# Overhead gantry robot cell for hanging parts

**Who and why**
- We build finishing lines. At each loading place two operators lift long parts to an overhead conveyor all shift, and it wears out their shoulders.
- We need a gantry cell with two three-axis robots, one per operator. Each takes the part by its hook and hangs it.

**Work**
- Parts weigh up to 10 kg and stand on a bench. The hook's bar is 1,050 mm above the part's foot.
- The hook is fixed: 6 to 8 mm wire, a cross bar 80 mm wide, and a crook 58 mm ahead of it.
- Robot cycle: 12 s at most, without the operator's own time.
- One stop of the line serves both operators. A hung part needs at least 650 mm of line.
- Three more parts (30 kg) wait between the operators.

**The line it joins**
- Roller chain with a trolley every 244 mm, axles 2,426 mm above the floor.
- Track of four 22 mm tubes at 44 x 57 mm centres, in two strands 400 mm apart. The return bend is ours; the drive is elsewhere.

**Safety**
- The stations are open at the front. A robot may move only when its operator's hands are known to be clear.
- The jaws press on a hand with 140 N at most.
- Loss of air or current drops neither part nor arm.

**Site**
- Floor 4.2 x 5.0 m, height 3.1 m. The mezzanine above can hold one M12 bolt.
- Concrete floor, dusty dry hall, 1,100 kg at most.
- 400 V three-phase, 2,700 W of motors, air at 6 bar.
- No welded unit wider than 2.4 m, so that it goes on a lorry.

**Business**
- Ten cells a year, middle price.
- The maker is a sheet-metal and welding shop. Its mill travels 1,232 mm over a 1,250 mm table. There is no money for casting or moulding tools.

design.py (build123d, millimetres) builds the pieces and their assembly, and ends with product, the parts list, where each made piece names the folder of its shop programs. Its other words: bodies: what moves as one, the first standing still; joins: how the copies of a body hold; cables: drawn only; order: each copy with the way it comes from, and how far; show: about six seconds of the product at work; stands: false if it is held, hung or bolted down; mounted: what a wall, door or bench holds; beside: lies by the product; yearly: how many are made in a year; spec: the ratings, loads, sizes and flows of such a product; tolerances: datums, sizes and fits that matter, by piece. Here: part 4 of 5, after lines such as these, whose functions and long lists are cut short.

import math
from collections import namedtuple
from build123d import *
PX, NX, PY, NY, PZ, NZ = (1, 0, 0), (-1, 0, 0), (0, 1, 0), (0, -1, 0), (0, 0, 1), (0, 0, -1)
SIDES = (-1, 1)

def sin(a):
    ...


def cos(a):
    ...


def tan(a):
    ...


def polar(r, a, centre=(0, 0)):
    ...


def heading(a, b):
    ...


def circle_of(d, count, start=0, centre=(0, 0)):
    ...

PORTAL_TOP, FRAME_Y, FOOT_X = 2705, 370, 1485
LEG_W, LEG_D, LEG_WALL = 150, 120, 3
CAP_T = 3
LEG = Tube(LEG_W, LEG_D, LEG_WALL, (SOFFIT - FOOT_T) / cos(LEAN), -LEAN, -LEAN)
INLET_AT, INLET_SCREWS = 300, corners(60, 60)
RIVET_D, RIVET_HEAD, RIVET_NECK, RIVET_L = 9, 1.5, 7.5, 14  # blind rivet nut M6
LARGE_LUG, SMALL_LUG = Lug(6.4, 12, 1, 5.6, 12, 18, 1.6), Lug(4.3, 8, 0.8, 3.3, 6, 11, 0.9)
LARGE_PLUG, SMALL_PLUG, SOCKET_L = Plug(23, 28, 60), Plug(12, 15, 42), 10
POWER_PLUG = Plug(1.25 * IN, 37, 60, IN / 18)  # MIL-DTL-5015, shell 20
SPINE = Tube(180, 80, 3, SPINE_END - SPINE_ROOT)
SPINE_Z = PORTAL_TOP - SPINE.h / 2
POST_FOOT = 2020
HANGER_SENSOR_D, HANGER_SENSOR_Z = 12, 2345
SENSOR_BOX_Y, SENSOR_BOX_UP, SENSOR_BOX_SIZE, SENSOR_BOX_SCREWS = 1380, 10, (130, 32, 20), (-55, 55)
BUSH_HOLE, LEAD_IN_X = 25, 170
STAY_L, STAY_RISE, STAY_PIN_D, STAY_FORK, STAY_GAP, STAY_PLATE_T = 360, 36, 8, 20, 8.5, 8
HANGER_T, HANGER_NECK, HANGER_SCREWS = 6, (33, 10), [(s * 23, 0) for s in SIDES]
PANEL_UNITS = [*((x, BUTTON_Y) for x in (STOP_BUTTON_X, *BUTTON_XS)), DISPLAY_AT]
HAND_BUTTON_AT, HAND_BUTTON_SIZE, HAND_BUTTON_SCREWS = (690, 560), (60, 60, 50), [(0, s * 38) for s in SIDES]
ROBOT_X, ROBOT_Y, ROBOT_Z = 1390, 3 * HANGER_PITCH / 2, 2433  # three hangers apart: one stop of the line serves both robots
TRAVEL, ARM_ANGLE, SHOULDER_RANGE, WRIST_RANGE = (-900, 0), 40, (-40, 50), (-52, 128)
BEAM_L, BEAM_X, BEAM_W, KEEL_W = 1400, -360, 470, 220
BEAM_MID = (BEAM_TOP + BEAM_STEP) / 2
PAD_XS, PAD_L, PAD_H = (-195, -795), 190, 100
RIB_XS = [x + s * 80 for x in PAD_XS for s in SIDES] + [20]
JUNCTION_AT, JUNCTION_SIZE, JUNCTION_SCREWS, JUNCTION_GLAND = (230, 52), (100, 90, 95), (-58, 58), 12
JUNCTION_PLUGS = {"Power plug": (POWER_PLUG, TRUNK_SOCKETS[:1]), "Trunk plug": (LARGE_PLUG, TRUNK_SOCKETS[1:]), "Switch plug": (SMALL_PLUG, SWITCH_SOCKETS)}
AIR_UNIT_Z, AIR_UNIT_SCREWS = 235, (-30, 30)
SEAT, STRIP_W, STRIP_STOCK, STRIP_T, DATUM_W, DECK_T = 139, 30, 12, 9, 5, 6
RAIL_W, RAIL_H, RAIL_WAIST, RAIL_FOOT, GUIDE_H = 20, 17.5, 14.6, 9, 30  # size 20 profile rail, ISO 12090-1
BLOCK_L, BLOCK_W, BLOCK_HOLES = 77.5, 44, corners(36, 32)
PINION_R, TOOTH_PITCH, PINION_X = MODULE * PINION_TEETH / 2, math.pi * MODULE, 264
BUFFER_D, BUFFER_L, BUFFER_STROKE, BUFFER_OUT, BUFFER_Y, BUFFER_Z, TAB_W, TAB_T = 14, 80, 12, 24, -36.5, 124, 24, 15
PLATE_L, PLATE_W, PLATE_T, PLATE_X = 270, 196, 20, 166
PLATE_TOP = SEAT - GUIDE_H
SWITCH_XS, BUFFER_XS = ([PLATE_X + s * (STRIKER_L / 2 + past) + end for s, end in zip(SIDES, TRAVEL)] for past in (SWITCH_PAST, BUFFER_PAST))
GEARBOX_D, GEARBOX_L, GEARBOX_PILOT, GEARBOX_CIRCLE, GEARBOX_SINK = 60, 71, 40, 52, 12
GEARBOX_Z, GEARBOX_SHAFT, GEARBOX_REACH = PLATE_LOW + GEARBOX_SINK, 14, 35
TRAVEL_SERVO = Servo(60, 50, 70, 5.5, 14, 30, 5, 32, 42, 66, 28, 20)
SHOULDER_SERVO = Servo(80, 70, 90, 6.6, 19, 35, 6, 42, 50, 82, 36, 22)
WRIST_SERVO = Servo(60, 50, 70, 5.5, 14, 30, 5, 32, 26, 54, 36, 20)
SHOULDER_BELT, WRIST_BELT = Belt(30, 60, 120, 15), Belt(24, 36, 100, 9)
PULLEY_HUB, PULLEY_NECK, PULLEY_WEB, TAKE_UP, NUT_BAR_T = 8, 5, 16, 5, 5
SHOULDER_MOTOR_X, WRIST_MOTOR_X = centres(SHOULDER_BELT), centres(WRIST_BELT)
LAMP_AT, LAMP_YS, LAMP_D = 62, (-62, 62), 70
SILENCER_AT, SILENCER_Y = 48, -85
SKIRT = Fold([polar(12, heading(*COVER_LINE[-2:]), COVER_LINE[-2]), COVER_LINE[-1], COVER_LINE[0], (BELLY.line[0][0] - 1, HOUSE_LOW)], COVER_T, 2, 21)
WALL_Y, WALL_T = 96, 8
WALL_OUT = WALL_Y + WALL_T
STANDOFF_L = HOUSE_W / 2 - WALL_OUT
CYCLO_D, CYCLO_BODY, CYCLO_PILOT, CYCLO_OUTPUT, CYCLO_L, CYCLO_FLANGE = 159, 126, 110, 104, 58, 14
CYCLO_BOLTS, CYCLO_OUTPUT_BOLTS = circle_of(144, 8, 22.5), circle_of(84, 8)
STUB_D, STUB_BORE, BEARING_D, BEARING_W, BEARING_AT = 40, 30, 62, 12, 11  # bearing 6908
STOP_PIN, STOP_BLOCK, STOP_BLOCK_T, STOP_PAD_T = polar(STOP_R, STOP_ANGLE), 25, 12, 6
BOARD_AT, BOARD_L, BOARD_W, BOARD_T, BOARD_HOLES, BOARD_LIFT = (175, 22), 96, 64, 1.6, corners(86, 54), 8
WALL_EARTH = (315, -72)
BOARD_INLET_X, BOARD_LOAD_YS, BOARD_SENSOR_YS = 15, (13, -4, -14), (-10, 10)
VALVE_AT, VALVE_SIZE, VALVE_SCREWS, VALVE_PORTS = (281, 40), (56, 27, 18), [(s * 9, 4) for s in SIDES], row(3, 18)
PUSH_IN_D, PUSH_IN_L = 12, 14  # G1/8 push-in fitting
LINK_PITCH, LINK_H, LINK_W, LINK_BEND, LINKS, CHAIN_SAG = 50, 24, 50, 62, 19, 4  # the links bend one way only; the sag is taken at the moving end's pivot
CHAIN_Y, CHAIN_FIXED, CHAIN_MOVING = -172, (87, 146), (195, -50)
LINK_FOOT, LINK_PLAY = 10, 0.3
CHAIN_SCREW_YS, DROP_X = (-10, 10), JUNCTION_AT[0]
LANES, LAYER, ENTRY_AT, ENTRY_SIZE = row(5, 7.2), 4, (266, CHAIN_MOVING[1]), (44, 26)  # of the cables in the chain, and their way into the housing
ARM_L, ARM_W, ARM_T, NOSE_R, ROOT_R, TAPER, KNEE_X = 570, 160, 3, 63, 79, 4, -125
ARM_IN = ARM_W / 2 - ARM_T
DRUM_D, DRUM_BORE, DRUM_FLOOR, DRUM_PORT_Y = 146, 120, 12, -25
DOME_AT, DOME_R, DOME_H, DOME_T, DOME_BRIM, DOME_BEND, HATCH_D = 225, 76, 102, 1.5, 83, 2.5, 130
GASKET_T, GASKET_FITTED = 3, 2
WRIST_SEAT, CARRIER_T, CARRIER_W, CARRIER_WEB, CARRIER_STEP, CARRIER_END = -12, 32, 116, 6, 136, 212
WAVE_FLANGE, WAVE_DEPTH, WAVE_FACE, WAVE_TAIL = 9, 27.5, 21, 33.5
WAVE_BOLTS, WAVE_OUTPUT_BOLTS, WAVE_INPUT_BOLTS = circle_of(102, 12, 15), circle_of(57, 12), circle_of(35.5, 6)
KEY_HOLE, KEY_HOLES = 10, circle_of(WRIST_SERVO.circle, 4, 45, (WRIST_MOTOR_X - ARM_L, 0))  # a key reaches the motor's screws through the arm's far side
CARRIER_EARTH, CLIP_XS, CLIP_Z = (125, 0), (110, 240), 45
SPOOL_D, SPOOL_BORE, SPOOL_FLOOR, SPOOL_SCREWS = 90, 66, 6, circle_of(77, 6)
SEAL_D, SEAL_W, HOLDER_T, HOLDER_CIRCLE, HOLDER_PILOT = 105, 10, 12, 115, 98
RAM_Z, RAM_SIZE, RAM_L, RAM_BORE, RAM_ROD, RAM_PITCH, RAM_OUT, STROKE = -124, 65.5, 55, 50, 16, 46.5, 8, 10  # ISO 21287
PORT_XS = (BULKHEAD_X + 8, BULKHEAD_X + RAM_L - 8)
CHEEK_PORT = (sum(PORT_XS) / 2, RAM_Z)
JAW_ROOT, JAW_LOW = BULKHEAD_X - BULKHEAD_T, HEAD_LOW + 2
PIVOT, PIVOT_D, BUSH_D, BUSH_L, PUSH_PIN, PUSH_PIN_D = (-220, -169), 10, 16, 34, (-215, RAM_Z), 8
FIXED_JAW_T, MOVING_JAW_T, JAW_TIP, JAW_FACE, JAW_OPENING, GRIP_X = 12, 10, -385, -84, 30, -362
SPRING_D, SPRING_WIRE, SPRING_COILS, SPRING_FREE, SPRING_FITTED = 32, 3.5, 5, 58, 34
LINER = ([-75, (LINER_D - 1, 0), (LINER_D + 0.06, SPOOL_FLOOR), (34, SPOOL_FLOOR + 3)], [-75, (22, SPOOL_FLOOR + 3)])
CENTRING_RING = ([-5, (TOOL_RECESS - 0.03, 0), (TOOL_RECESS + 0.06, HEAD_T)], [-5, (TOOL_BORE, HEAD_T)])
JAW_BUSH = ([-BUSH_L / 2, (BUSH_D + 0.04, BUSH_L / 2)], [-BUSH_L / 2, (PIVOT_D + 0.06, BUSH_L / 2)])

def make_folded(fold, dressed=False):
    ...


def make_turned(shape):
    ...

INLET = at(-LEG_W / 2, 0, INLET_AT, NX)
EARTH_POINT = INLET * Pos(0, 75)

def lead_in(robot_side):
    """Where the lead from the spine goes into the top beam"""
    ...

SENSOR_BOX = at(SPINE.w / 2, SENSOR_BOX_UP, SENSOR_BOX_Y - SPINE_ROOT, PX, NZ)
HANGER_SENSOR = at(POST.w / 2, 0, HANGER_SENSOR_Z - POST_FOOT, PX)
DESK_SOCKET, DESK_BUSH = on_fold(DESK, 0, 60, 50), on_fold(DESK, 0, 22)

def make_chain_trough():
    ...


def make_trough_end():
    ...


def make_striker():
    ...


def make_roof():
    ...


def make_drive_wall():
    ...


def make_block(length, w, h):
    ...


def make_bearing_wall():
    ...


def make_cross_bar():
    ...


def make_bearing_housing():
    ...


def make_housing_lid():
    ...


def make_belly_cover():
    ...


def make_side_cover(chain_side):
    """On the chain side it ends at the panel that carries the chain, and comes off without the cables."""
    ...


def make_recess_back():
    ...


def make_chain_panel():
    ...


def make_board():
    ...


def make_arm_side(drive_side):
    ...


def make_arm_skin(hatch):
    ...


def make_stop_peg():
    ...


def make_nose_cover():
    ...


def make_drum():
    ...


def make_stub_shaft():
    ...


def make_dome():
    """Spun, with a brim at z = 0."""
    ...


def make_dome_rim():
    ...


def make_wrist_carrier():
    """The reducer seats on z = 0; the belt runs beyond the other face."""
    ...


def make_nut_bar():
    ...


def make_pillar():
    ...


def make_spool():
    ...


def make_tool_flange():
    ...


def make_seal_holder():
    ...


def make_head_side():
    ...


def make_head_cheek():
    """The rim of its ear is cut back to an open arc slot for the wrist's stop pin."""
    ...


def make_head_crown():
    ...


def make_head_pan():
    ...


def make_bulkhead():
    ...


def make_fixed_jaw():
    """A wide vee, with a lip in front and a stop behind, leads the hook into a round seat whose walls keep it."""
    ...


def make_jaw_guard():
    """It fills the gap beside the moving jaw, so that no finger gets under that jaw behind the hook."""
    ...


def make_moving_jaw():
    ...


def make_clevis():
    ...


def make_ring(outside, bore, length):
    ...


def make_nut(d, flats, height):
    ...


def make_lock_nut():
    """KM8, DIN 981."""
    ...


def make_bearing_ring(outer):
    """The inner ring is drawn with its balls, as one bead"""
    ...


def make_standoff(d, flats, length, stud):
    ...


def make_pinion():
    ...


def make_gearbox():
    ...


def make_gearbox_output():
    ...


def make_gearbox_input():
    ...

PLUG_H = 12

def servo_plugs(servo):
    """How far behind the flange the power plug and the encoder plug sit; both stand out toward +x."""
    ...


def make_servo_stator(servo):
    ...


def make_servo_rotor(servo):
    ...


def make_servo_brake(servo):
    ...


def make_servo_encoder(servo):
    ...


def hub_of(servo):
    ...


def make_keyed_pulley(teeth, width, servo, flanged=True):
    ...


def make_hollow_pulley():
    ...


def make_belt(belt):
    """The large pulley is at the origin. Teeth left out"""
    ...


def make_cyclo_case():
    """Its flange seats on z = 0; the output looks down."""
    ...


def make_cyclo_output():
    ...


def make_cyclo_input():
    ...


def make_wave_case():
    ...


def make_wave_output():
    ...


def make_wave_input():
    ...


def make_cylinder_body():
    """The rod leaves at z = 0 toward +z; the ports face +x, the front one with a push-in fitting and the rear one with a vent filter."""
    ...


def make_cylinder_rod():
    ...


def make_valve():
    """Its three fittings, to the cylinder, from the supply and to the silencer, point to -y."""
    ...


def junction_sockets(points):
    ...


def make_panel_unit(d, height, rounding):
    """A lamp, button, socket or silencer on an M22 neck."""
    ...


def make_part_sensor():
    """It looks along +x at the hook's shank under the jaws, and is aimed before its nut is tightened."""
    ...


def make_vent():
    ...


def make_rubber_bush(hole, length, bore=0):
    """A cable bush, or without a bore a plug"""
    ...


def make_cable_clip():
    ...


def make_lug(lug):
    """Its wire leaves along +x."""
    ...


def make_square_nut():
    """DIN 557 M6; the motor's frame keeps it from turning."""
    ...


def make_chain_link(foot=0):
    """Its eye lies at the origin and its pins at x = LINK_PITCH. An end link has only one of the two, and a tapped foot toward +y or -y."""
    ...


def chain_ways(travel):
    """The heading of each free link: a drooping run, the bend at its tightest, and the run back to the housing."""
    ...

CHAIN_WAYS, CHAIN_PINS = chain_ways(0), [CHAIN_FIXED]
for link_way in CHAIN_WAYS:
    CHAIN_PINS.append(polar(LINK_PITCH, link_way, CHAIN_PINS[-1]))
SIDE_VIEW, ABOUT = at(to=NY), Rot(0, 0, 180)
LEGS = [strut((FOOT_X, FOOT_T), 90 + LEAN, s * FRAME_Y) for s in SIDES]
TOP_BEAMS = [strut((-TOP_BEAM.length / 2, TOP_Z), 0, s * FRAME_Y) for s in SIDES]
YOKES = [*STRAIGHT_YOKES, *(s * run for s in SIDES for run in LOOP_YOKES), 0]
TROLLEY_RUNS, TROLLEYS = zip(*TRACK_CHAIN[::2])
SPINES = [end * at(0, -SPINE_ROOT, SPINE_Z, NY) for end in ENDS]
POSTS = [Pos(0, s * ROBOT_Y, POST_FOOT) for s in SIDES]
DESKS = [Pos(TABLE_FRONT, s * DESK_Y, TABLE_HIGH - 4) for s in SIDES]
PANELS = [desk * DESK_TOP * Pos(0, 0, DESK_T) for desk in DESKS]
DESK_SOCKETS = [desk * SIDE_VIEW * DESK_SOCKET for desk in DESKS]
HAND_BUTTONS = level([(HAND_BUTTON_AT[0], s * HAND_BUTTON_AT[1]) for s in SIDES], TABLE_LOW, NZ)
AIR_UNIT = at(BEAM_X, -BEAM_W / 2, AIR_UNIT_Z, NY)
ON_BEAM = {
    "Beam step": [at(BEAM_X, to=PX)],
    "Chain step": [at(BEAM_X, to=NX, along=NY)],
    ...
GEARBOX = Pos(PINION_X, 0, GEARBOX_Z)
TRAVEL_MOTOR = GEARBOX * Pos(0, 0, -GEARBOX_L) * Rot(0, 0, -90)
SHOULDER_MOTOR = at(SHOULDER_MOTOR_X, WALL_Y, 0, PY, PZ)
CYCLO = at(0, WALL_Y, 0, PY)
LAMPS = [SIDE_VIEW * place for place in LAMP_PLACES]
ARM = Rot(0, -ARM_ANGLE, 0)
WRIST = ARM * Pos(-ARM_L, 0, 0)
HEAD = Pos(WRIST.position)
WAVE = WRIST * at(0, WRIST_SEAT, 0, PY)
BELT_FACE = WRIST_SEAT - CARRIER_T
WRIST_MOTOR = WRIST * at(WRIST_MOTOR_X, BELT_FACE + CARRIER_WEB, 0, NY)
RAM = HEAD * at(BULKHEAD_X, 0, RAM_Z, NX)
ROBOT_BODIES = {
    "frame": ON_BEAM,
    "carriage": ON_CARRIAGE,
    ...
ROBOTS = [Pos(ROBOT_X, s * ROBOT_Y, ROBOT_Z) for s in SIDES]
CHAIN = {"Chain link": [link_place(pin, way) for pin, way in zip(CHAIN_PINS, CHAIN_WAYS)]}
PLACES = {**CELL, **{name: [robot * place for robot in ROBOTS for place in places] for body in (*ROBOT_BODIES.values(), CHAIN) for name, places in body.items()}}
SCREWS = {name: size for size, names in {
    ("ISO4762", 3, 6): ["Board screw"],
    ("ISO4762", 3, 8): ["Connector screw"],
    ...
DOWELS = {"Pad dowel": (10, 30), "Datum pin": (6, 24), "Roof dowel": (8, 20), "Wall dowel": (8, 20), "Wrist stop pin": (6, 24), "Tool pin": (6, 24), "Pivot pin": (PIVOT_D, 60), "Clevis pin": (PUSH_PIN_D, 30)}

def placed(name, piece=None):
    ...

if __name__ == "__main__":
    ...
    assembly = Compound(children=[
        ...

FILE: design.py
        *placed("Block screw"),  # Block screw
        *placed("Datum pin"),  # Datum pin
        *placed("Striker", make_striker()),  # Striker
        *placed("Striker screw"),  # Striker screw
        *placed("Travel gearbox", make_gearbox()),  # Travel gearbox
        *placed("Gearbox screw"),  # Gearbox screw
        *placed("Travel motor", make_servo_stator(TRAVEL_SERVO)),  # Travel motor
        *placed("Travel brake", make_servo_brake(TRAVEL_SERVO)),  # Travel brake
        *placed("Travel encoder", make_servo_encoder(TRAVEL_SERVO)),  # Travel encoder
        *placed("Travel motor screw"),  # Travel motor screw
        *placed("Housing roof", make_roof()),  # Housing roof
        *placed("Roof bolt"),  # Roof bolt
        *placed("Roof dowel"),  # Roof dowel
        *placed("Drive wall", make_drive_wall()),  # Drive wall
        *placed("Bearing wall", make_bearing_wall()),  # Bearing wall
        *placed("Cross bar", make_cross_bar()),  # Cross bar
        *placed("Wall screw"),  # Wall screw
        *placed("Wall dowel"),  # Wall dowel
        *placed("Housing lid", make_housing_lid()),  # Housing lid
        *placed("Belly cover", make_belly_cover()),  # Belly cover
        *placed("Belly screw"),  # Belly screw
        *placed("Lip screw"),  # Lip screw
        *placed("Lip nut", make_nut(5, 10, 4)),  # Lip nut
        *placed("Chain side cover", make_side_cover(chain_side=True)),  # Chain side cover
        *placed("Recess back", make_recess_back()),  # Recess back
        *placed("Chain panel", make_chain_panel()),  # Chain panel
        *placed("Chain panel screw"),  # Chain panel screw
        *placed("Belt side cover", make_side_cover(chain_side=False)),  # Belt side cover
        *placed("Cover skirt", make_folded(SKIRT)),  # Cover skirt
        *placed("Cover standoff", make_standoff(5, 8, STANDOFF_L, 8)),  # Cover standoff
        *placed("Cover screw"),  # Cover screw
        *placed("Shoulder reducer", make_cyclo_case()),  # Shoulder reducer
        *placed("Reducer bolt"),  # Reducer bolt
        *placed("Shoulder motor", make_servo_stator(SHOULDER_SERVO)),  # Shoulder motor
        *placed("Shoulder brake", make_servo_brake(SHOULDER_SERVO)),  # Shoulder brake
        *placed("Shoulder encoder", make_servo_encoder(SHOULDER_SERVO)),  # Shoulder encoder
        *placed("Shoulder motor screw"),  # Shoulder motor screw
        *placed("Shoulder motor nut", make_square_nut()),  # Shoulder motor nut
        *placed("Shoulder belt", make_belt(SHOULDER_BELT)),  # Shoulder belt
        *placed("Stop block", make_block(STOP_BLOCK, STOP_BLOCK, STOP_BLOCK_T)),  # Stop block
        *placed("Shoulder buffer", make_block(STOP_BLOCK, STOP_PAD_T, STOP_BLOCK_T)),  # Shoulder buffer
        *placed("Bearing housing", make_bearing_housing()),  # Bearing housing
        *placed("Bearing housing screw"),  # Bearing housing screw
        *placed("Bearing outer ring", make_bearing_ring(outer=True)),  # Bearing outer ring
        *placed("Red lamp", make_panel_unit(LAMP_D, 36, 20)),  # Red lamp
        *placed("Green lamp", make_panel_unit(LAMP_D, 36, 20)),  # Green lamp
        *placed("Lamp nut", make_nut(22, 26, 6)),  # Lamp nut
        *placed("Silencer", make_panel_unit(48, 24, 4)),  # Silencer
        *placed("Silencer nut", make_nut(22, 26, 6)),  # Silencer nut
        *placed("Jaw valve", make_valve()),  # Jaw valve
        *placed("Fitting screw"),  # Fitting screw
        *placed("Housing earth lug", make_lug(SMALL_LUG)),  # Housing earth lug
        *placed("Housing earth washer", make_ring(7.6, 4.1, SMALL_LUG.washer)),  # Housing earth washer
        *placed("Housing earth screw"),  # Housing earth screw
        *placed("Distribution board", make_board()),  # Distribution board
        *placed("Board standoff", make_standoff(3, 5.5, BOARD_LIFT, 6)),  # Board standoff
        *placed("Board screw"),  # Board screw
        *placed("Lower trough", make_chain_trough()),  # Lower trough
        *placed("Lower trough end", make_trough_end()),  # Lower trough end
        *placed("Moving chain end", make_chain_link(foot=-1)),  # Moving chain end
        *placed("Lower chain screw"),  # Lower chain screw
        *placed("Travel gearbox output", make_gearbox_output()),  # Travel gearbox output
        *placed("Pinion", make_pinion()),  # Pinion
        *placed("Pinion washer", make_ring(20, 5.3, 2)),  # Pinion washer
        *placed("Pinion screw"),  # Pinion screw
        *placed("Travel rotor", make_servo_rotor(TRAVEL_SERVO)),  # Travel rotor
        *placed("Travel gearbox input", make_gearbox_input()),  # Travel gearbox input
        *placed("Arm drum", make_drum()),  # Arm drum
        *placed("Arm near side", make_arm_side(drive_side=False)),  # Arm near side
        *placed("Arm drive side", make_arm_side(drive_side=True)),  # Arm drive side
        *placed("Arm top", make_arm_skin(hatch=False)),  # Arm top
        *placed("Arm bottom", make_arm_skin(hatch=True)),  # Arm bottom
        *placed("Stop peg", make_stop_peg()),  # Stop peg
        *placed("Shoulder reducer output", make_cyclo_output()),  # Shoulder reducer output
        *placed("Drum bolt"),  # Drum bolt
        *placed("Stub shaft", make_stub_shaft()),  # Stub shaft
        *placed("Stub screw"),  # Stub screw
        *placed("Bearing inner ring", make_bearing_ring(outer=False)),  # Bearing inner ring
        *placed("Lock nut", make_lock_nut()),  # Lock nut
        *placed("Nose cover", make_nose_cover()),  # Nose cover
        *placed("Nose screw"),  # Nose screw
        *placed("Key hole plug", make_rubber_bush(KEY_HOLE, 4)),  # Key hole plug
        *placed("Drum bush", make_rubber_bush(BUSH_HOLE, 13, 21)),  # Drum bush
        *placed("Cable clip", make_cable_clip()),  # Cable clip
        *placed("Dome gasket", make_ring(2 * DOME_BRIM, 2 * DOME_R + 2, GASKET_T)),  # Dome gasket
        *placed("Dome", make_dome()),  # Dome
        *placed("Dome rim", make_dome_rim()),  # Dome rim
        *placed("Rim screw"),  # Rim screw
        *placed("Arm vent", make_vent()),  # Arm vent
        *placed("Wrist carrier", make_wrist_carrier()),  # Wrist carrier
        *placed("Pillar", make_pillar()),  # Pillar
        *placed("Carrier screw"),  # Carrier screw
        *placed("Pillar washer", make_ring(24, 8.4, 2)),  # Pillar washer
        *placed("Pillar screw"),  # Pillar screw
        *placed("Wrist reducer", make_wave_case()),  # Wrist reducer
        *placed("Wrist reducer screw"),  # Wrist reducer screw
        *placed("Wrist motor", make_servo_stator(WRIST_SERVO)),  # Wrist motor
        *placed("Wrist brake", make_servo_brake(WRIST_SERVO)),  # Wrist brake
        *placed("Wrist encoder", make_servo_encoder(WRIST_SERVO)),  # Wrist encoder
        *placed("Wrist motor screw"),  # Wrist motor screw
        *placed("Nut bar", make_nut_bar()),  # Nut bar
        *placed("Arm earth lug", make_lug(SMALL_LUG)),  # Arm earth lug
        *placed("Arm earth washer", make_ring(7.6, 4.1, SMALL_LUG.washer)),  # Arm earth washer
        *placed("Arm earth screw"),  # Arm earth screw
        *placed("Wrist belt", make_belt(WRIST_BELT)),  # Wrist belt
        *placed("Seal holder", make_seal_holder()),  # Seal holder
        *placed("Wrist seal", make_ring(SEAL_D, SPOOL_D, SEAL_W)),  # Wrist seal
        *placed("Holder screw"),  # Holder screw
        *placed("Wrist stop pin"),  # Wrist stop pin
        *placed("Shoulder reducer input", make_cyclo_input()),  # Shoulder reducer input
        *placed("Shoulder pulley", make_keyed_pulley(SHOULDER_BELT.large, SHOULDER_BELT.width, SHOULDER_SERVO, flanged=False)),  # Shoulder pulley
        *placed("Shoulder pulley set screw"),  # Shoulder pulley set screw
        *placed("Shoulder rotor", make_servo_rotor(SHOULDER_SERVO)),  # Shoulder rotor
        *placed("Shoulder motor pulley", make_keyed_pulley(SHOULDER_BELT.small, SHOULDER_BELT.width, SHOULDER_SERVO)),  # Shoulder motor pulley
        *placed("Shoulder motor set screw"),  # Shoulder motor set screw
        *placed("Wrist reducer output", make_wave_output()),  # Wrist reducer output
        *placed("Spool", make_spool()),  # Spool
        *placed("Spool screw"),  # Spool screw
        *placed("Cable liner", make_turned(LINER)),  # Cable liner
        *placed("Tool flange", make_tool_flange()),  # Tool flange
        *placed("Flange screw"),  # Flange screw
        *placed("Tool pin"),  # Tool pin

        *placed("Centring ring", make_turned(CENTRING_RING)),  # Centring ring
        *placed("Head cheek", make_head_cheek()),  # Head cheek
        *placed("Tool screw"),  # Tool screw
        *placed("Head side", make_head_side()),  # Head side
        *placed("Head crown", make_head_crown()),  # Head crown
        *placed("Crown screw"),  # Crown screw
        *placed("Crown edge screw"),  # Crown edge screw
        *placed("Head pan", make_head_pan()),  # Head pan
        *placed("Pan screw"),  # Pan screw
        *placed("Part sensor", make_part_sensor()),  # Part sensor
        *placed("Sensor nut", make_nut(22, 26, 6)),  # Sensor nut
        *placed("Head bulkhead", make_bulkhead()),  # Head bulkhead
        *placed("Side screw"),  # Side screw
        *placed("Cheek screw"),  # Cheek screw
        *placed("Air cylinder", make_cylinder_body()),  # Air cylinder
        *placed("Cylinder screw"),  # Cylinder screw
        *placed("Fixed jaw", make_fixed_jaw()),  # Fixed jaw
        *placed("Jaw guard", make_jaw_guard()),  # Jaw guard
        *placed("Jaw guard screw"),  # Jaw guard screw
        *placed("Pivot pin"),  # Pivot pin
        *placed("Pivot set screw"),  # Pivot set screw
        *placed("Cheek bush", make_rubber_bush(BUSH_HOLE, 13, 21)),  # Cheek bush
        *placed("Closing spring", make_ring(SPRING_D, SPRING_D - 2 * SPRING_WIRE, SPRING_FITTED)),  # Closing spring
        *placed("Wrist reducer input", make_wave_input()),  # Wrist reducer input
        *placed("Wrist pulley", make_hollow_pulley()),  # Wrist pulley
        *placed("Wrist pulley screw"),  # Wrist pulley screw
        *placed("Wrist rotor", make_servo_rotor(WRIST_SERVO)),  # Wrist rotor
        *placed("Wrist motor pulley", make_keyed_pulley(WRIST_BELT.small, WRIST_BELT.width, WRIST_SERVO)),  # Wrist motor pulley
        *placed("Wrist motor set screw"),  # Wrist motor set screw
        *placed("Cylinder rod", make_cylinder_rod()),  # Cylinder rod
        *placed("Clevis", make_clevis()),  # Clevis
        *placed("Clevis pin"),  # Clevis pin
        *placed("Clevis set screw"),  # Clevis set screw
        *placed("Moving jaw", make_moving_jaw()),  # Moving jaw
        *placed("Pivot bush", make_turned(JAW_BUSH)),  # Pivot bush
        *placed("Chain link", make_chain_link()),  # Chain link
    ])


# ================================================================ product: pieces
BLUE, YELLOW, GREEN, RED = "#8fb0bd paint", "#efe04e paint", "#17291f paint", "#b5182f paint"
STEEL, ALUMINIUM = "mild steel S235", "aluminium 6061-T6"
MADE = {
    (STEEL, BLUE): ["Foot plate", "Near front leg", "Far front leg", "Rear leg", "Branch", "Near top beam", "Far top beam", "Top beam cap", "Spine", "Spine link", "Spine cap",
                    "Track beam", "Track beam cap", "Cross tie", "Post", "Post cap", "Outrigger doubler", "Outrigger", "Outrigger flange", "Guard head", "Guard stile", "Guard knee", "Guard sill",
                    "Side rail", "Side rail cap", "Table beam", "Table cap", "Stand shoe", "Stand leg", "Stand tie", "Stand gusset", "Console tub", "Console side", "Console ledge",
                    "Console panel", "Spine pad", "Spine flange", "Guard ledge"],
    (STEEL, YELLOW): ["Beam pad", "Near beam shell", "Far beam shell", "Beam step", "Chain step", "Beam end", "Beam rib", "Beam deck", "Rail strip", "Rack strip", "Buffer tab",
                      "Upper trough", "Lower trough", "Housing roof", "Drive wall", "Bearing wall", "Cross bar", "Housing lid", "Belly cover", "Chain side cover", "Belt side cover",
                      "Cover skirt", "Arm drum", "Arm near side", "Arm drive side", "Arm top", "Arm bottom", "Stop peg", "Nose cover", "Beam lid", "Upper trough end",
                      "Lower trough end", "Chain panel", "Recess back", "Stop block"],
    (STEEL, GREEN): ["Inner track rail", "Outer track rail", "Yoke", "Tray", "Tray side", "Table bed", "Bed cap"],
    (STEEL, "zinc steel"): ["Stay plate", "Pad shim", "Spine shim"],
    (STEEL, RED): ["Hanger plate", "Hanger triangle"],
    (STEEL, "blackened steel"): ["Striker", "Bearing housing", "Nut bar"],
    ("steel C45", "blackened steel"): ["Stub shaft", "Fixed jaw", "Moving jaw", "Clevis"],
    ("stainless steel 304", "stainless steel"): ["Bed rail"],
    ("spring steel", "spring steel"): ["Closing spring"],
    (ALUMINIUM, "aluminium"): ["Carriage plate", "Wrist carrier", "Pillar", "Spool", "Tool flange", "Seal holder", "Dome rim", "Head bulkhead", "Centring ring", "Cable liner", "Jaw guard"],
    (ALUMINIUM, YELLOW): ["Head cheek", "Head side", "Head crown"],
    ("aluminium 5052-H32", YELLOW): ["Head pan"],
    ("steel DC01", "#34363c paint"): ["Dome"],
    ("phosphor bronze", "bronze"): ["Pivot bush"],
    ("acrylic", "clear"): ["Guard window", "Stand window"],
    ("FR4", "green"): ["Distribution board"],
}
COARSE = {3: 0.5, 4: 0.7, 5: 0.8, 6: 1, 8: 1.25, 10: 1.5}


def threads(d, z0, z1, points=((0, 0),), male=False, pitch=None):
    return [{"male": male, "d": d, "pitch": pitch or COARSE[d], "from": [x, y, z0], "to": [x, y, z1]} for x, y in points]


def unit(bought, *parts):
    """A bought unit; each part is (name, material, finish, grams, threads...)."""
    return {name: {"bought": bought, "material": material, "finish": finish, "grams": grams, **({"threads": sum(tapped, [])} if tapped else {})}
            for name, material, finish, grams, *tapped in parts}


def hub_thread(servo):
    return [{"male": False, "d": 5, "pitch": COARSE[5], "from": [0, hub_of(servo) / 2, PULLEY_HUB / 2], "to": [0, servo.shaft / 2, PULLEY_HUB / 2]}]


NECK_THREAD = threads(22, 0, -24, male=True, pitch=1.5)
BOUGHT = [
    unit("AC servo motor 400 W, 1.27 N m, 3000 rpm, with spring brake 24 V 1.3 N m and absolute encoder",
         ("Travel motor", "steel", "black paint", 750), ("Travel rotor", "steel", "bright steel", 330),
         ("Travel brake", "steel", "grey steel", 400), ("Travel encoder", "PBT", "dark grey plastic", 70)),
    unit("AC servo motor 750 W, 2.39 N m, 3000 rpm, with spring brake 24 V 2.4 N m and absolute encoder",
         ("Shoulder motor", "steel", "black paint", 1450), ("Shoulder rotor", "steel", "bright steel", 750),
         ("Shoulder brake", "steel", "grey steel", 600), ("Shoulder encoder", "PBT", "dark grey plastic", 100)),
    unit("AC servo motor 200 W, 0.64 N m, 3000 rpm, with spring brake 24 V 1.3 N m and absolute encoder",
         ("Wrist motor", "steel", "black paint", 550), ("Wrist rotor", "steel", "bright steel", 270),
         ("Wrist brake", "steel", "grey steel", 450), ("Wrist encoder", "PBT", "dark grey plastic", 70)),
    unit("planetary gearbox size 60, 10 to 1, 15 N m",
         ("Travel gearbox", "steel", "grey steel", 550, threads(5, 0, -9, circle_of(GEARBOX_CIRCLE, 4, 45)), threads(5, -GEARBOX_L, 12 - GEARBOX_L, circle_of(TRAVEL_SERVO.circle, 4, 45))),
         ("Travel gearbox output", "steel", "bright steel", 230, threads(5, GEARBOX_REACH - 0.5, GEARBOX_REACH - 14)), ("Travel gearbox input", "steel", "bright steel", 120)),
    unit("cycloidal reducer, 100 to 1, 412 N m, sealed, with main bearing 1660 N m",
         ("Shoulder reducer", "alloy steel", "grey steel", 3900, threads(8, 0, -CYCLO_FLANGE, CYCLO_BOLTS)),
         ("Shoulder reducer output", "alloy steel", "bright steel", 2230, threads(8, -CYCLO_L, 16 - CYCLO_L, CYCLO_OUTPUT_BOLTS)), ("Shoulder reducer input", "alloy steel", "bright steel", 170)),
    unit("strain wave reducer, hollow unit 25, 100 to 1, 67 N m, bore 29, with crossed roller bearing",
         ("Wrist reducer", "alloy steel", "grey steel", 1428), ("Wrist reducer output", "bearing steel", "bright steel", 420, threads(4, WAVE_FACE, WAVE_FACE - 8, WAVE_OUTPUT_BOLTS)),
         ("Wrist reducer input", "alloy steel", "bright steel", 150, threads(3, -WAVE_TAIL, 5 - WAVE_TAIL, WAVE_INPUT_BOLTS))),
    unit("profile rail and carriage 20, standard, 1240 long, 17.8 kN",
         ("Profile rail", "bearing steel", "ground steel", 2740), ("Guide block", "bearing steel", "ground steel", 300, threads(5, GUIDE_H, GUIDE_H - 8, BLOCK_HOLES))),
    unit("hardened rack, module 2, 24 x 24", ("Rack", "steel C45", "blackened steel", 4100)),
    unit("hardened pinion, module 2, 20 teeth, bore 14 with keyway", ("Pinion", "case-hardening steel 16MnCr5", "ground steel", 205)),
    unit("shaft end washer 5.3 x 20 x 2", ("Pinion washer", "steel", "zinc steel", 5)),
    unit("timing pulley HTD 5M, 60 teeth, 15 mm belt, bore 19, keyway, no flanges", ("Shoulder pulley", "aluminium", "aluminium", 340, hub_thread(SHOULDER_SERVO))),
    unit("timing pulley HTD 5M, 30 teeth, 15 mm belt, bore 19, keyway", ("Shoulder motor pulley", "aluminium", "aluminium", 78, hub_thread(SHOULDER_SERVO))),
    unit("timing pulley HTD 5M, 24 teeth, 9 mm belt, bore 14, keyway", ("Wrist motor pulley", "aluminium", "aluminium", 40, hub_thread(WRIST_SERVO))),
    unit("timing pulley HTD 5M, 36 teeth, 9 mm belt, bore 29, six screw holes, no flanges", ("Wrist pulley", "aluminium", "aluminium", 62)),
    unit("timing belt HTD 5M, 15 wide, 600 long", ("Shoulder belt", "rubber", "black rubber", 30)),
    unit("timing belt HTD 5M, 9 wide, 500 long", ("Wrist belt", "rubber", "black rubber", 15)),
    unit("ball bearing 6908-2RS, 40 x 62 x 12", ("Bearing outer ring", "bearing steel", "ground steel", 70), ("Bearing inner ring", "bearing steel", "ground steel", 45)),
    unit("overhead conveyor roller chain for four-tube track, pitch 244, 40 kg a trolley",
         ("Trolley", "steel", "blackened steel", 500, threads(6, -HANGER_T / 2, -9, HANGER_SCREWS)), ("Tow bar", "steel", "blackened steel", 220)),
    unit("eye bolt DIN580 M8, 140 kg, steel C15E, zinc-plated", ("Stay eye", "forged steel C15E", "zinc steel", 47, threads(8, 0, -13, male=True))),
    unit("turnbuckle M10, fork and fork, with lock nuts, 300 kg",
         ("Stay", "steel", "zinc steel", 560, [{"male": False, "d": STAY_PIN_D, "pitch": COARSE[STAY_PIN_D], "from": [0, STAY_GAP / 2, z], "to": [0, STAY_FORK / 2, z]} for z in (0, STAY_L)])),
    unit("lock nut KM8, M40 x 1.5, self-locking", ("Lock nut", "steel", "bright steel", 85, threads(STUB_D, 0, 9, pitch=1.5))),
    unit("shaft seal 90 x 105 x 10", ("Wrist seal", "rubber NBR", "black rubber", 35)),
    unit("compact air cylinder 50 x 10, 6 bar, with position sensor and a vent filter in the rear port",
         ("Air cylinder", "aluminium", "aluminium", 430), ("Cylinder rod", "stainless steel", "bright steel", 110, threads(10, RAM_OUT, RAM_OUT - 17))),
    unit("solenoid valve 3/2, normally closed, G1/8, 24 V 3 W, with push-in fittings", ("Jaw valve", "aluminium", "aluminium", 130)),
    unit("air filter, regulator and lubricator G1/4, with a lockable shut-off valve that exhausts", ("Air unit", "aluminium", "black paint", 350), ("Air bowl", "PC", "light grey plastic", 45)),
    unit("cable chain 18 x 38 inside, pitch 50, no back-bend, with snap-open bars and pivoting ends", ("Chain link", "PA6", "black plastic", 22),
         *((name, "PA6", "black plastic", 22, [{"male": False, "d": 4, "pitch": COARSE[4], "from": [LINK_PITCH / 2, s * (LINK_H / 2 + LINK_FOOT), z], "to": [LINK_PITCH / 2, s * (LINK_H / 2 - 3), z]}
                                               for z in CHAIN_SCREW_YS]) for name, s in zip(("Moving chain end", "Fixed chain end"), SIDES))),
    unit("hydraulic shock absorber M14 x 1.5, stroke 12, 31 J", ("Travel buffer", "steel", "blackened steel", 70, threads(BUFFER_D, BUFFER_STROKE + 4, BUFFER_L, male=True, pitch=1.5))),
    unit("lock nut M14 x 1.5, 17 across flats", ("Buffer nut", "steel", "zinc steel", 4, threads(BUFFER_D, 0, 5, pitch=1.5))),
    unit("polyurethane pad 25 x 12 x 6, 90 Shore A", ("Shoulder buffer", "rubber", "black rubber", 2)),
    *(unit(f"large washer ISO7093 {size}, zinc steel", (name, "steel", "zinc steel", grams)) for name, size, grams in (("Pane washer", "M4, 12 x 1", 0.8), ("Pillar washer", "M8, 24 x 2", 6))),
    unit("inductive proximity switch M12 x 1, 24 V", ("Limit switch", "brass", "nickel", 25, threads(12, 0, 45, male=True, pitch=1))),
    *(unit("ISO4035 M12x1", (name, "steel", "zinc steel", 8)) for name in ("Switch nut", "Hanger sensor nut")),
    *(unit("DIN529 M16x125", (name, "steel", "zinc steel", 95)) for name in ("Portal anchor", "Table anchor")),
    unit("double-sided foam glazing tape 9 x 1.1", ("Stand tape", "foam", "grey rubber", 3)),
    unit("self-adhesive rubber glazing bead 6 x 3", ("Guard bead", "rubber EPDM", "black rubber", 70)),
    *(unit("round steel ring 6 x 38", (name, "mild steel S235", "bright steel", 31)) for name in ("Portal cable ring", "Beam cable ring")),
    *(unit("rubber cable bush for a 25 hole", (name, "rubber EPDM", "black rubber", 3)) for name in ("Drum bush", "Cheek bush")),
    *(unit("rubber grommet for a 25 hole and one lead", (name, "rubber EPDM", "black rubber", 4)) for name in ("Portal bush", "Console bush")),
    unit("rubber plug for a 50 hole", ("Draw hole plug", "rubber EPDM", "black rubber", 14)),
    *(unit(f"DIN929 M{d} weld nut", (name, "steel", "bright steel", 2, threads(d, 0, height))) for name, d, height in (("Air unit nut", 4, 3.5), ("Lip nut", 5, 4))),
    unit("DIN557 M6 square nut", ("Shoulder motor nut", "steel", "zinc steel", 3, threads(6, 0, 5.2))),
    unit("blind rivet nut M6, flat head, sheet 0.5-3, steel", ("Rivet nut", "steel", "zinc steel", 5, threads(6, -RIVET_NECK, -RIVET_L))),
    *(unit(bought, (f"{name} earth {part}", *rest)) for name, d, grams in (("Portal", 6, 1.9), ("Housing", 4, 0.6), ("Arm", 4, 0.6)) for part, bought, *rest in (
        ("lug", f"crimp ring terminal M{d}, bare", "copper, tinned", "tin", grams), ("washer", f"spring lock washer M{d}, DIN 127 B", "zinc steel", "zinc steel", 0.4 * grams))),
    unit("rubber plug for a 10 hole", ("Key hole plug", "rubber EPDM", "black rubber", 0.7)),
    unit("self-adhesive flat cable clip 18 x 5", ("Cable clip", "PA6", "white plastic", 1.5)),
    unit("foam gasket ring 154 x 166 x 3", ("Dome gasket", "foam", "black rubber", 2)),
    unit("rubber grommet for a 50 hole, 2 sheet", ("Grommet", "rubber EPDM", "black rubber", 7)),
    unit("rubber plug for tube 22 x 2", ("Rail plug", "rubber EPDM", "black rubber", 5)),
    unit("diffuse photocell 24 V", ("Photocell", "PBT", "black plastic", 70)),
    unit("diffuse photocell M12 x 1 with background suppression, range 200, 24 V", ("Hanger sensor", "brass", "nickel", 25, threads(HANGER_SENSOR_D, 0, 50, male=True, pitch=1))),
    unit("sensor distribution box, two keyed M8 sockets and one M12 plug", ("Sensor box", "zinc", "nickel", 220)),
    unit("keyed hybrid panel connector, 12 power and 36 signal contacts", ("Base connector", "aluminium", "aluminium", 210)),
    unit("terminal box 100 x 90 x 95 with keyed sockets (one MIL-DTL-5015 20-29, one M23, two M12) and a multiple cable gland",
         ("Junction box", "aluminium", "aluminium", 650, [{"male": True, "d": plug.thread, "pitch": plug.pitch, "from": list(socket.position), "to": list((socket * Pos(0, 0, SOCKET_L)).position)}
                                                          for plug, points in JUNCTION_PLUGS.values() for socket in junction_sockets(points)])),
    unit("keyed circular cable plug MIL-DTL-5015 20-29, straight, 17 crimp contacts, 500 V 13 A",
         ("Power plug", "aluminium", "nickel", 80, threads(POWER_PLUG.thread, 2, SOCKET_L, pitch=POWER_PLUG.pitch))),
    *(unit(f"keyed circular cable plug M{plug.thread}, straight", (name, "brass", "nickel", grams, threads(plug.thread, 2, SOCKET_L, pitch=1)))
      for name, plug, grams in (("Trunk plug", LARGE_PLUG, 110), ("Switch plug", SMALL_PLUG, 20))),
    unit("hexagon standoff M5 x 30, male and female", ("Cover standoff", "steel", "zinc steel", 12, threads(5, 0, -8, male=True), threads(5, STANDOFF_L, STANDOFF_L - 10))),
    unit("hexagon standoff M3 x 8, male and female", ("Board standoff", "brass", "brass", 2, threads(3, 0, -6, male=True), threads(3, BOARD_LIFT, BOARD_LIFT - 6))),
    unit("signal lamp 70, red, 24 V 2 W", ("Red lamp", "PC", "#a3122a plastic", 70, NECK_THREAD)),
    unit("signal lamp 70, green, 24 V 2 W", ("Green lamp", "PC", "#0f4a3a plastic", 70, NECK_THREAD)),
    unit("side-looking diffuse photocell M22 with background suppression, range 300, 24 V", ("Part sensor", "PC", "#a8453c plastic", 60, NECK_THREAD)),
    unit("sintered exhaust silencer, M22 bulkhead", ("Silencer", "bronze", "bronze", 120, NECK_THREAD)),
    unit("emergency stop button 22 mm, two NC contacts", ("Emergency stop button", "PA6", "red plastic", 45, NECK_THREAD)),
    unit("push button 22 mm, 24 V", ("Push button", "PA6", "#e8e2b0 plastic", 20, NECK_THREAD)),
    unit("shrouded push button in a box, one NO and one NC contact, 24 V", ("Two-hand button", "PC", "light grey plastic", 130)),
    unit("panel counter display 24 V 1 W, for a 22 mm hole", ("Console display", "PC", "light grey plastic", 60, NECK_THREAD)),
    unit("panel socket M22, 19 poles", ("Console socket", "brass", "nickel", 60, NECK_THREAD)),
    *(unit("panel nut M22 x 1.5", (name, "PA6", "black plastic", 2, threads(22, 0, 6, pitch=1.5))) for name in ("Button nut", "Socket nut", "Lamp nut", "Silencer nut", "Sensor nut")),
    unit("breather plug M12 x 1", ("Arm vent", "PA6", "black plastic", 10, threads(12, 0, -6, male=True, pitch=1))),
    unit("operator's stool with back and foot ring", ("Stool", "steel", "black paint", 7000), ("Stool ring", "steel", "chrome", 1300),
         ("Stool cushion", "foam", "#8e1228 fabric", 700), ("Stool back", "foam", "#8e1228 fabric", 400)),
]
PIECES = {
    **{name: {"folder": name.lower().replace(" ", "_"), "material": material, "finish": finish} for (material, finish), names in MADE.items() for name in names},
    **{name: entry for parts in BOUGHT for name, entry in parts.items()},
    **{name: {"bought": f"{standard} M{d}x{length}"} for name, (standard, d, length) in SCREWS.items()},
    **{name: {"bought": f"ISO2338 {d}x{length}"} for name, (d, length) in DOWELS.items()},
}
PIECES["Wrist stop pin"] = {"bought": "ISO8734 6x24 dowel pin, hardened", "material": "bearing steel 100Cr6", "finish": "ground steel"}
for trough_name in ("Upper trough", "Lower trough"):
    PIECES[trough_name]["folder"], PIECES[f"{trough_name} end"]["folder"] = "chain_trough", "trough_end"
for belt_name in ("Shoulder belt", "Wrist belt"):
    PIECES[belt_name]["flexible"] = True
for screw_name in ("Cover screw", "Lip screw", "Side screw"):
    PIECES[screw_name]["finish"] = "blackened steel"
PIECES["Chain panel screw"]["finish"] = YELLOW


# ================================================================ product: copies and joins
def every(*names):
    return [f"{name}-{n + 1}" for name in names for n in range(len(PLACES[name]))]


def share(k, *names, of=2):
    """The copies that belong to robot k, or to the k-th of so many like groups."""
    return [copy for name in names for n, copy in enumerate(every(name)) if n * of // len(PLACES[name]) == k]


def one(k, name):
    return share(k, name)[0]


def place_of(copy):
    name, _, number = copy.rpartition("-")
    return PLACES[name][int(number) - 1]


def join(these, those, how="weld"):
    """Pairs two lists off in order; the shorter one is spread over the longer."""
    count = max(len(these), len(those))
    return [[these[n * len(these) // count], those[n * len(those) // count], how] for n in range(count)]


def join_all(these, those, how="weld"):
    return [[a, b, how] for a in these for b in those]


def rails_at(run):
    return share(run > 0, "Inner track rail", "Outer track rail")


FRONT_LEGS, BEAMS, SHELLS = every("Near front leg", "Far front leg"), every("Near top beam", "Far top beam"), every("Near beam shell", "Far beam shell")
ALL_LEGS = FRONT_LEGS + every("Rear leg")
# Welds are MAG fillet or butt welds; nuts and cable rings are tacked, and the stainless bed rails take 309L wire.
JOINS = [
    *join(ALL_LEGS, every("Foot plate")), *join(ALL_LEGS, every("Branch")), *join(ALL_LEGS, BEAMS * 2), *join(every("Branch", "Top beam cap"), BEAMS * 4),
    *join(every("Spine pad"), BEAMS), *join(every("Outrigger doubler"), BEAMS), *join(every("Portal cable ring"), BEAMS), *join(every("Rivet nut"), FRONT_LEGS, "crimp"),
    *join_all(every("Spine link"), BEAMS), *join_all(every("Cross tie"), every("Track beam")), *join(every("Portal bush"), BEAMS, "press"),
    *(pair for k in (0, 1) for pair in join(share(k, "Draw hole plug"), [BEAMS[k]] * 3 + share(k, "Spine"), "press")),
    *join(every("Guard ledge"), FRONT_LEGS), *join(every("Guard ledge"), share(0, "Branch")),
    *join(every("Guard head"), share(0, "Top beam cap")), *join(FRONT_LEGS, every("Guard sill")), *join(every("Side rail"), FRONT_LEGS[:1]),
    *join(every("Rail plug"), every("Inner track rail", "Outer track rail"), "press"),
    *(pair for k in (0, 1) for pair in join(share(k, "Cover skirt"), share(k, "Chain side cover", "Belt side cover"))),
    *(pair for name in ("Beam pad", "Beam rib", "Beam end", "Beam step", "Chain step", "Air unit nut") for pair in join(every(name), SHELLS)),
    *([ring, min(every("Beam rib"), key=lambda rib: (place_of(rib).position - place_of(ring).position).length), "weld"] for ring in every("Beam cable ring")),
    *(pair for yoke, run in zip(every("Yoke"), YOKES) for pair in join_all([yoke], rails_at(run) + (rails_at(1) if run == 0 else []))),
    *(pair for trolley, run in zip(every("Trolley"), TROLLEY_RUNS) for pair in join_all([trolley], rails_at(run)[::2], "rests")),
    *(pair for a, b, *how in [
        ("Spine cap", "Spine"), ("Track beam cap", "Track beam"), ("Cross tie", "Spine"), ("Post", "Spine"), ("Post cap", "Post"), ("Outrigger flange", "Outrigger"),
        ("Guard head", "Guard stile"), ("Guard stile", "Guard knee"), ("Guard knee", "Guard sill"),
        ("Guard bead", "Guard window", "glue"), ("Spine flange", "Spine"), ("Bed cap", "Table bed"), ("Console bush", "Console tub", "press"),
        ("Tray side", "Tray"), ("Side rail cap", "Side rail"), ("Table cap", "Table beam"), ("Table bed", "Table beam"), ("Bed rail", "Table bed"),
        ("Stand leg", "Table beam"), ("Stand shoe", "Stand leg"), ("Stand tie", "Stand leg"), ("Stand gusset", "Stand leg"), ("Stand gusset", "Table beam"),
        ("Stand tape", "Stand leg", "glue"), ("Stand tape", "Stand window", "glue"), ("Console side", "Table beam"), ("Console side", "Console tub"),
        ("Hanger triangle", "Hanger plate"),
        ("Beam deck", "Beam rib"), ("Beam deck", "Beam end"), ("Beam step", "Beam end"), ("Chain step", "Beam end"), ("Rail strip", "Beam deck"), ("Rack strip", "Beam deck"),
        ("Buffer tab", "Beam deck"), ("Upper trough", "Chain step"), ("Lower trough", "Chain panel"), ("Pad dowel", "Beam pad", "press"),
        ("Upper trough end", "Upper trough"), ("Lower trough end", "Lower trough"), ("Lower trough end", "Chain panel"), ("Recess back", "Chain side cover"),
        ("Datum pin", "Carriage plate", "press"), ("Stop block", "Drive wall"), ("Shoulder buffer", "Stop block", "glue"), ("Stop peg", "Arm near side"),
        ("Drive wall", "Housing roof"), ("Cross bar", "Drive wall"), ("Housing lid", "Housing roof"), ("Roof dowel", "Carriage plate", "press"), ("Wall dowel", "Cross bar", "press"),
        ("Arm drum", "Arm near side"), ("Arm drum", "Arm drive side"), ("Arm top", "Arm near side"), ("Arm top", "Arm drive side"), ("Arm bottom", "Arm near side"),
        ("Arm bottom", "Arm drive side"), ("Stop peg", "Arm drive side"), ("Wrist seal", "Seal holder", "press"), ("Wrist stop pin", "Seal holder", "press"),
        ("Cable liner", "Spool", "press"), ("Centring ring", "Head cheek", "press"), ("Tool pin", "Tool flange", "press"), ("Pivot pin", "Fixed jaw", "press"),
        ("Pivot bush", "Moving jaw", "press"), ("Clevis pin", "Clevis", "press"), ("Console ledge", "Console side"), ("Outrigger", "Outrigger doubler"), ("Lip nut", "Housing lid"),
        ("Key hole plug", "Arm drive side", "press"), ("Drum bush", "Arm drum", "press"), ("Cheek bush", "Head cheek", "press"),
        ("Cable clip", "Arm near side", "glue"),
    ] for pair in join(every(a), every(b), *how)),
]

# ================================================================ product: bodies, joints and drives
NAMES = ("near", "far")
TO_WRIST, ARM_UP, ARM_DOWN = (-cos(ARM_ANGLE), 0, -sin(ARM_ANGLE)), (-sin(ARM_ANGLE), 0, cos(ARM_ANGLE)), (sin(ARM_ANGLE), 0, -cos(ARM_ANGLE))
PAYLOAD = 10


def named(k, name):
    return name if name == "frame" else f"{NAMES[k]} {name}"


def point(frame, x=0, y=0, z=0):
    return list((frame * Pos(x, y, z)).position)


def chain_bends(travel):
    ways = chain_ways(travel)
    return [b - a for a, b in zip([180, *ways], ways)]


def mechanism(k):
    robot, head = ROBOTS[k], ROBOTS[k] * HEAD

    def joint(name, kind, on, moves, where, axis, **more):
        return {"name": named(k, name), "type": kind, "on": named(k, on), "moves": named(k, moves), "at": where, "axis": axis, **more}

    def couple(follows, drive, a, b, **more):
        return {"follows": named(k, follows), "drive": named(k, drive), "between": [one(k, a), one(k, b)], **more}

    def drive(name, fixed, moving, **ratings):
        return {"joint": named(k, name), "by": [one(k, fixed), one(k, moving)], **ratings}

    links = [f"chain {n + 1}" for n in range(LINKS)]
    return {
        "bodies": [(named(k, name), share(k, *body)) for name, body in ROBOT_BODIES.items() if name != "frame"]
        + [(named(k, name), [copy]) for name, copy in zip(links, share(k, "Chain link"))],
        "joints": [
            # The controller, and no stop, sees to it that the arm hangs down before the carriage runs right up to the conveyor,
            # and that the head drops before the arm comes level under the beam.
            joint("travel", "slide", "frame", "carriage", point(robot, PLATE_X, 0, PLATE_TOP), PX, range=TRAVEL, after={named(k, "shoulder"): SHOULDER_RANGE[1]}),
            joint("pinion", "hinge", "carriage", "pinion", point(robot * GEARBOX), PZ),
            joint("travel rotor", "hinge", "carriage", "travel rotor", point(robot * TRAVEL_MOTOR), PZ),
            joint("shoulder", "hinge", "carriage", "arm", point(robot), NY, range=SHOULDER_RANGE, after={named(k, "wrist"): SHOULDER_RANGE[0]}),
            joint("shoulder input", "hinge", "carriage", "shoulder input", point(robot * CYCLO), NY),
            joint("shoulder rotor", "hinge", "carriage", "shoulder rotor", point(robot * SHOULDER_MOTOR), NY),
            joint("wrist", "hinge", "arm", "head", point(head), PY, range=WRIST_RANGE),
            joint("wrist input", "hinge", "arm", "wrist input", point(robot * WAVE), PY),
            joint("wrist rotor", "hinge", "arm", "wrist rotor", point(robot * WRIST_MOTOR), PY),
            joint("grip", "slide", "head", "rod", point(robot * RAM), NX, range=(0, STROKE)),
            joint("jaw", "hinge", "head", "jaw", point(head, PIVOT[0], 0, PIVOT[1]), NY),
            *(joint(name, "hinge", before, name, point(robot, x, CHAIN_Y, z), NY, range=(-LINK_PLAY - bend, LINK_BEND - bend), limp=True)
              for before, name, (x, z), bend in zip(["frame", *links], links, CHAIN_PINS, chain_bends(0))),
        ],
        "couples": [
            couple("pinion", "travel", "Pinion", "Rack", ratio=math.degrees(1 / PINION_R)),
            couple("travel rotor", "pinion", "Travel gearbox input", "Travel gearbox output", ratio=10, unit=True),
            couple("shoulder input", "shoulder", "Shoulder reducer input", "Shoulder reducer output", ratio=-100, unit=True),
            couple("shoulder rotor", "shoulder input", "Shoulder motor pulley", "Shoulder pulley", belt=one(k, "Shoulder belt")),
            couple("wrist input", "wrist", "Wrist reducer input", "Wrist reducer output", ratio=-100, unit=True),
            couple("wrist rotor", "wrist input", "Wrist motor pulley", "Wrist pulley", belt=one(k, "Wrist belt")),
        ],
        "loops": [
            {"between": [named(k, "jaw"), named(k, "rod")], "type": "slot", "at": point(head, PUSH_PIN[0], 0, PUSH_PIN[1]), "axis": PY, "along": PZ},
            {"between": [named(k, links[-1]), named(k, "carriage")], "at": point(robot, CHAIN_MOVING[0], CHAIN_Y, CHAIN_MOVING[1]), "axis": PY},
        ],
        "springs": [{"copy": one(k, "Closing spring"), "from": [named(k, "head"), point(head, JAW_ROOT, 0, RAM_Z)], "to": [named(k, "rod"), point(head, JAW_ROOT - SPRING_FITTED, 0, RAM_Z)]}],
        "drives": [
            drive("travel", "Travel motor", "Travel rotor", rated=570, peak=1200, speed=600, brake=True),
            drive("shoulder", "Shoulder motor", "Shoulder rotor", rated=335, peak=800, speed=60, brake=True),
            drive("wrist", "Wrist motor", "Wrist rotor", rated=66, peak=135, speed=120, brake=True),  # the drive's current limit sets the peak
            drive("grip", "Air cylinder", "Cylinder rod", rated=950, peak=1050, speed=35),  # 6 bar on the rod side
        ],
        "tools": [{"on": one(k, "Fixed jaw"), "at": point(head, GRIP_X, 0, JAW_FACE), "payload_kg": PAYLOAD}],
    }


# ================================================================ product: cables
def cable(d, finish, *stretches):
    """A cable along straight runs, its corners rounded; each stretch is (body, frame, points...)."""
    spots = [(body, Vector(point(frame, *p))) for body, frame, *points in stretches for p in points]
    ways = [(b - a).normalized() for (_, a), (_, b) in zip(spots, spots[1:])]
    through = [(*spots[0], ways[0])]
    for (body, corner), before, after in zip(spots[1:], ways, ways[1:]):
        back = 3.3 * d * tan(before.get_angle(after) / 2)
        through += [(body, corner - before * back, before), (body, corner + after * back, after)] if back > 1 else [(body, corner, after)]
    through.append((*spots[-1], ways[-1]))
    return {"d": d, "finish": finish, "through": [[body, list(p), list(way)] for body, p, way in through]}

def harness(k):
    """No cable in the chain is over 6.5 thick, so each bends on 7.5 diameters or more. Ties at both chain ends and along the runs are left out"""
    side, robot = SIDES[k], ROBOTS[k]
    beam, carriage, arm, head = ("frame", robot), (named(k, "carriage"), robot), (named(k, "arm"), robot * ARM), (named(k, "head"), robot * HEAD)
    power, signal, hose, air, earth, pale = "orange plastic", "black rubber", "black plastic", "blue plastic", "green plastic", "white plastic"
    board_left, board_right, board_y = BOARD_AT[0] - BOARD_L / 2 + 3, BOARD_AT[0] + BOARD_L / 2 - 3, -WALL_OUT - 13
    port_xs, port_y, port_z = [VALVE_AT[0] + x for x in VALVE_PORTS], -WALL_OUT - VALVE_SIZE[2] / 2, VALVE_AT[1] - VALVE_SIZE[1] / 2 - PUSH_IN_L
    low, high = ENTRY_AT[1] - LAYER, ENTRY_AT[1] + LAYER

    def up_the_leg(u, v):
        return ("frame", LEGS[k], (14 - LEG_W / 2, v, INLET_AT - u), (u, v, INLET_AT - u), (u, v, LEG.length + 100 - u))

    def into(name, n, plug):
        return ("frame", robot * ON_BEAM[name][n], (0, 0, plug.length + 22), (0, 0, plug.length))

    def trunk(name, plug, lane):
        return (up_the_leg(0, lane), (*beam, (PAD_XS[0] - side * lane, side * (FRAME_Y - ROBOT_Y) + lane, BEAM_MID), (PAD_XS[0] - side * lane, lane, BEAM_MID), (RIB_XS[-1] + 20, lane, BEAM_MID)),
                into(name, 0, plug))

    def through_the_chain(lane, z, to_y):
        """From the junction box into the housing, where the cable lies at that z and runs in as far as to_y."""
        out, up = LANES[lane], z - ENTRY_AT[1]
        x, y = ENTRY_AT[0] + out, CHAIN_Y - out
        turns = [b - a for a, b in zip(CHAIN_WAYS, [*CHAIN_WAYS[1:], 360])]
        links = [(named(k, f"chain {n + 1}"), robot * place * Pos(LINK_PITCH, 0) * Rot(0, 0, turn / 2), (0, up, out)) for n, (place, turn) in enumerate(zip(CHAIN["Chain link"], turns))]
        gland_y = JUNCTION_AT[1] - JUNCTION_SIZE[1] / 2 - JUNCTION_GLAND
        return ((*beam, (DROP_X + up, gland_y, BEAM_MID + out), (DROP_X + up, y, BEAM_MID + out), (DROP_X + up, y, CHAIN_FIXED[1] - up), (CHAIN_FIXED[0], y, CHAIN_FIXED[1] - up)),
                *links, (*carriage, (x, y, z), (x, to_y, z)))

    def through_the_shoulder(n):
        u, v = circle_of(12, 5)[n]
        x, z = circle_of(12, 5, ARM_ANGLE)[n]
        return (*carriage, (70, -125, 2 * z), (x, -125, z), (x, -90, z)), (*arm, (u, DRUM_PORT_Y + u, v), (-130, DRUM_PORT_Y + u, v))

    def through_the_wrist(lane):
        hole_x, y = CHEEK_PORT[0], 4 - ARM_IN
        return ((*arm, (-280, y, CLIP_Z + lane), (CLIP_XS[0] - 20 - ARM_L, y, CLIP_Z + lane), (-ARM_L, y, lane)),
                (*head, (0, 60, lane), (0, 128, lane), (hole_x, 128, RAM_Z + lane), (hole_x, 84, RAM_Z + lane)))

    def to_the_wrist_motor(behind_flange):
        plug_x, y = WRIST_MOTOR_X - ARM_L + WRIST_SERVO.flange / 2 + PLUG_H, BELT_FACE + CARRIER_WEB + behind_flange
        return (*arm, (plug_x + 60, y, 0), (plug_x, y, 0))

    travel_z, shoulder_y = [GEARBOX_Z - GEARBOX_L - z for z in servo_plugs(TRAVEL_SERVO)], [WALL_Y - y for y in servo_plugs(SHOULDER_SERVO)]
    wrist_power, wrist_signal = map(to_the_wrist_motor, servo_plugs(WRIST_SERVO))
    (_, _, _, (_, hose_y, _), *hose_drop), *hose_chain = through_the_chain(4, high, port_y)
    lamp_x, _, lamp_z = point(LAMPS[0], z=-18)
    socket_x, socket_y, socket_z = point(PANELS[k].inverse() * DESK_SOCKETS[k], z=-20)
    switch_top, box_end, box_z = SEAT + 48, SENSOR_BOX_SIZE[0] / 2 + SMALL_PLUG.length, SENSOR_BOX_SIZE[2] / 2
    return [
        cable(11, power, *trunk("Power plug", POWER_PLUG, -6)), cable(10, signal, *trunk("Trunk plug", LARGE_PLUG, 6)),
        cable(4, signal, (*beam, (SWITCH_XS[0], BUFFER_Y, switch_top), (SWITCH_XS[0], BUFFER_Y, BEAM_MID - 12), (SWITCH_XS[0] + 36, 0, BEAM_MID - 12), (RIB_XS[-1] + 15, 0, BEAM_MID - 12)),
              into("Switch plug", 1, SMALL_PLUG)),
        cable(4, signal, (*beam, (SWITCH_XS[1], BUFFER_Y, switch_top), (SWITCH_XS[1], BUFFER_Y, BEAM_MID - 12), (115, BUFFER_Y, switch_top)), into("Switch plug", 0, SMALL_PLUG)),
        cable(6, signal, *through_the_chain(3, high, -88), (*carriage, (PINION_X, -58, travel_z[0]), (PINION_X, -42, travel_z[0]))),
        cable(5, signal, *through_the_chain(3, low, -88), (*carriage, (PINION_X, -58, travel_z[1]), (PINION_X, -42, travel_z[1]))),
        cable(6.5, signal, *through_the_chain(2, low, -68), (*carriage, (220, -68, low), (220, -68, 46), (220, shoulder_y[0], 46), (SHOULDER_MOTOR_X + 9, shoulder_y[0], 46))),
        cable(5, signal, *through_the_chain(1, low, -78), (*carriage, (SHOULDER_MOTOR_X, -78, low), (SHOULDER_MOTOR_X, -78, 46), (SHOULDER_MOTOR_X, shoulder_y[1] - 8, 46))),
        cable(6, signal, *through_the_chain(0, high, -114), (*carriage, (200, -120, high), (130, -124, high)), *through_the_shoulder(4), wrist_power),
        cable(5, signal, *through_the_chain(0, low, -120), (*carriage, (125, -124, low)), *through_the_shoulder(3), (*arm, (-180, DRUM_PORT_Y - 8, -20)), wrist_signal),
        cable(6, signal, *through_the_chain(1, high, -109.5), (*carriage, (190, -112, high), (190, board_y, BOARD_AT[1] - BOARD_W / 2 + 3))),
        cable(3, earth, *through_the_chain(4, low, -111), (*carriage, (290, -WALL_OUT - 2, WALL_EARTH[1]), (WALL_EARTH[0] - SMALL_LUG.end, -WALL_OUT - 2, WALL_EARTH[1]))),
        cable(10, pale, ("frame", robot * AIR_UNIT, (-21, 42, 20), (-21, 120, 20), (-110, 120, 20))),
        cable(6, hose, (*beam, (BEAM_X, -BEAM_W / 2, AIR_UNIT_Z), (BEAM_X, CHAIN_Y, BEAM_MID - 13), (60, CHAIN_Y, BEAM_MID - 13), (170, hose_y - 14, 195), (DROP_X + LAYER, hose_y - 3, 195), *hose_drop),
              *hose_chain, (*carriage, (port_xs[1], port_y, port_z))),
        cable(4, air, (*carriage, (port_xs[0], port_y, port_z), (port_xs[0], port_y, -29), (215, -126, -29), (130, -126, -29)), *through_the_shoulder(2), *through_the_wrist(-5),
              (*head, (PORT_XS[0], 62, RAM_Z), (PORT_XS[0], RAM_SIZE / 2 + PUSH_IN_L, RAM_Z))),
        cable(4, air, (*carriage, (port_xs[2], port_y, port_z), (port_xs[2], port_y, -3), (356, port_y, -3), (356, SILENCER_Y, 3), (347, SILENCER_Y, 30))),
        cable(3, signal, (*carriage, (board_left, board_y, 32), (105, -120, 32)), *through_the_shoulder(1), *through_the_wrist(5), (*head, (-117, RAM_SIZE / 2 + 5, RAM_Z - 13))),
        cable(3, signal, (*carriage, (board_left, board_y, 12), (105, -120, 12)), *through_the_shoulder(0), *through_the_wrist(0), (*head, (-122, 55, -172), (-124, 11, -172))),
        cable(3, signal, (*carriage, (board_right, board_y, 35), (232, board_y, 35), (250, -126, 35), (VALVE_AT[0] + VALVE_SIZE[0] / 2, -126, 35))),
        *(cable(3, signal, (*carriage, (board_right, board_y, z), (232, board_y, z), (254, -130, z), (lamp_x, -130, z), (lamp_x, y, z), (lamp_x, y, lamp_z + 13)))
          for y, z in zip(LAMP_YS, (BOARD_AT[1] + v for v in BOARD_LOAD_YS[::-1]))),
        cable(5, earth, ("frame", LEGS[k] * INLET, (0, 38, 3)), ("frame", LEGS[k] * EARTH_POINT, (0, -LARGE_LUG.end, RIVET_HEAD + LARGE_LUG.barrel / 2))),
        cable(3, earth, (arm[0], robot * WRIST, (211, 4, 9), (211, 4, 40), (139, 0, 40), (CARRIER_EARTH[0], WRIST_SEAT + 2, 22), (CARRIER_EARTH[0], WRIST_SEAT + 2, SMALL_LUG.end))),
        *(cable(4, signal, ("frame", POSTS[k], *start, (lane, 0, SPINE_Z + SENSOR_BOX_UP - POST_FOOT + lane)), ("frame", SPINES[k] * SENSOR_BOX, (0, lane, -SPINE.w / 2), (0, lane, 0)))
          for lane, start in ((-3, [(-3, 0, -CAP_T)]), (3, [point(HANGER_SENSOR, z=-25), (3, 0, HANGER_SENSOR_Z - POST_FOOT)]))),
        cable(7, pale, up_the_leg(-12, 0), ("frame", TOP_BEAMS[k] * lead_in(side), (0, 0, -LEG_D / 2), (0, 0, 80)), ("frame", SPINES[k] * SENSOR_BOX, (720, 0, box_z), (box_end, 0, box_z))),
        *(cable(3, signal, ("frame", PANELS[k], (x, y, -24), (x, y, socket_z), (*polar(11, heading((socket_x, socket_y), (x, y)), (socket_x, socket_y)), socket_z))) for x, y in PANEL_UNITS),
        cable(5, signal, ("frame", HAND_BUTTONS[k], (20, -side * HAND_BUTTON_SIZE[1] / 2, 14), (20, -side * 80, 14)), ("frame", DESKS[k] * SIDE_VIEW * DESK_BUSH, (0, 0, 26), (0, 0, -19)),
              ("frame", DESK_SOCKETS[k], (-7, -8.5, -14))),
    ]
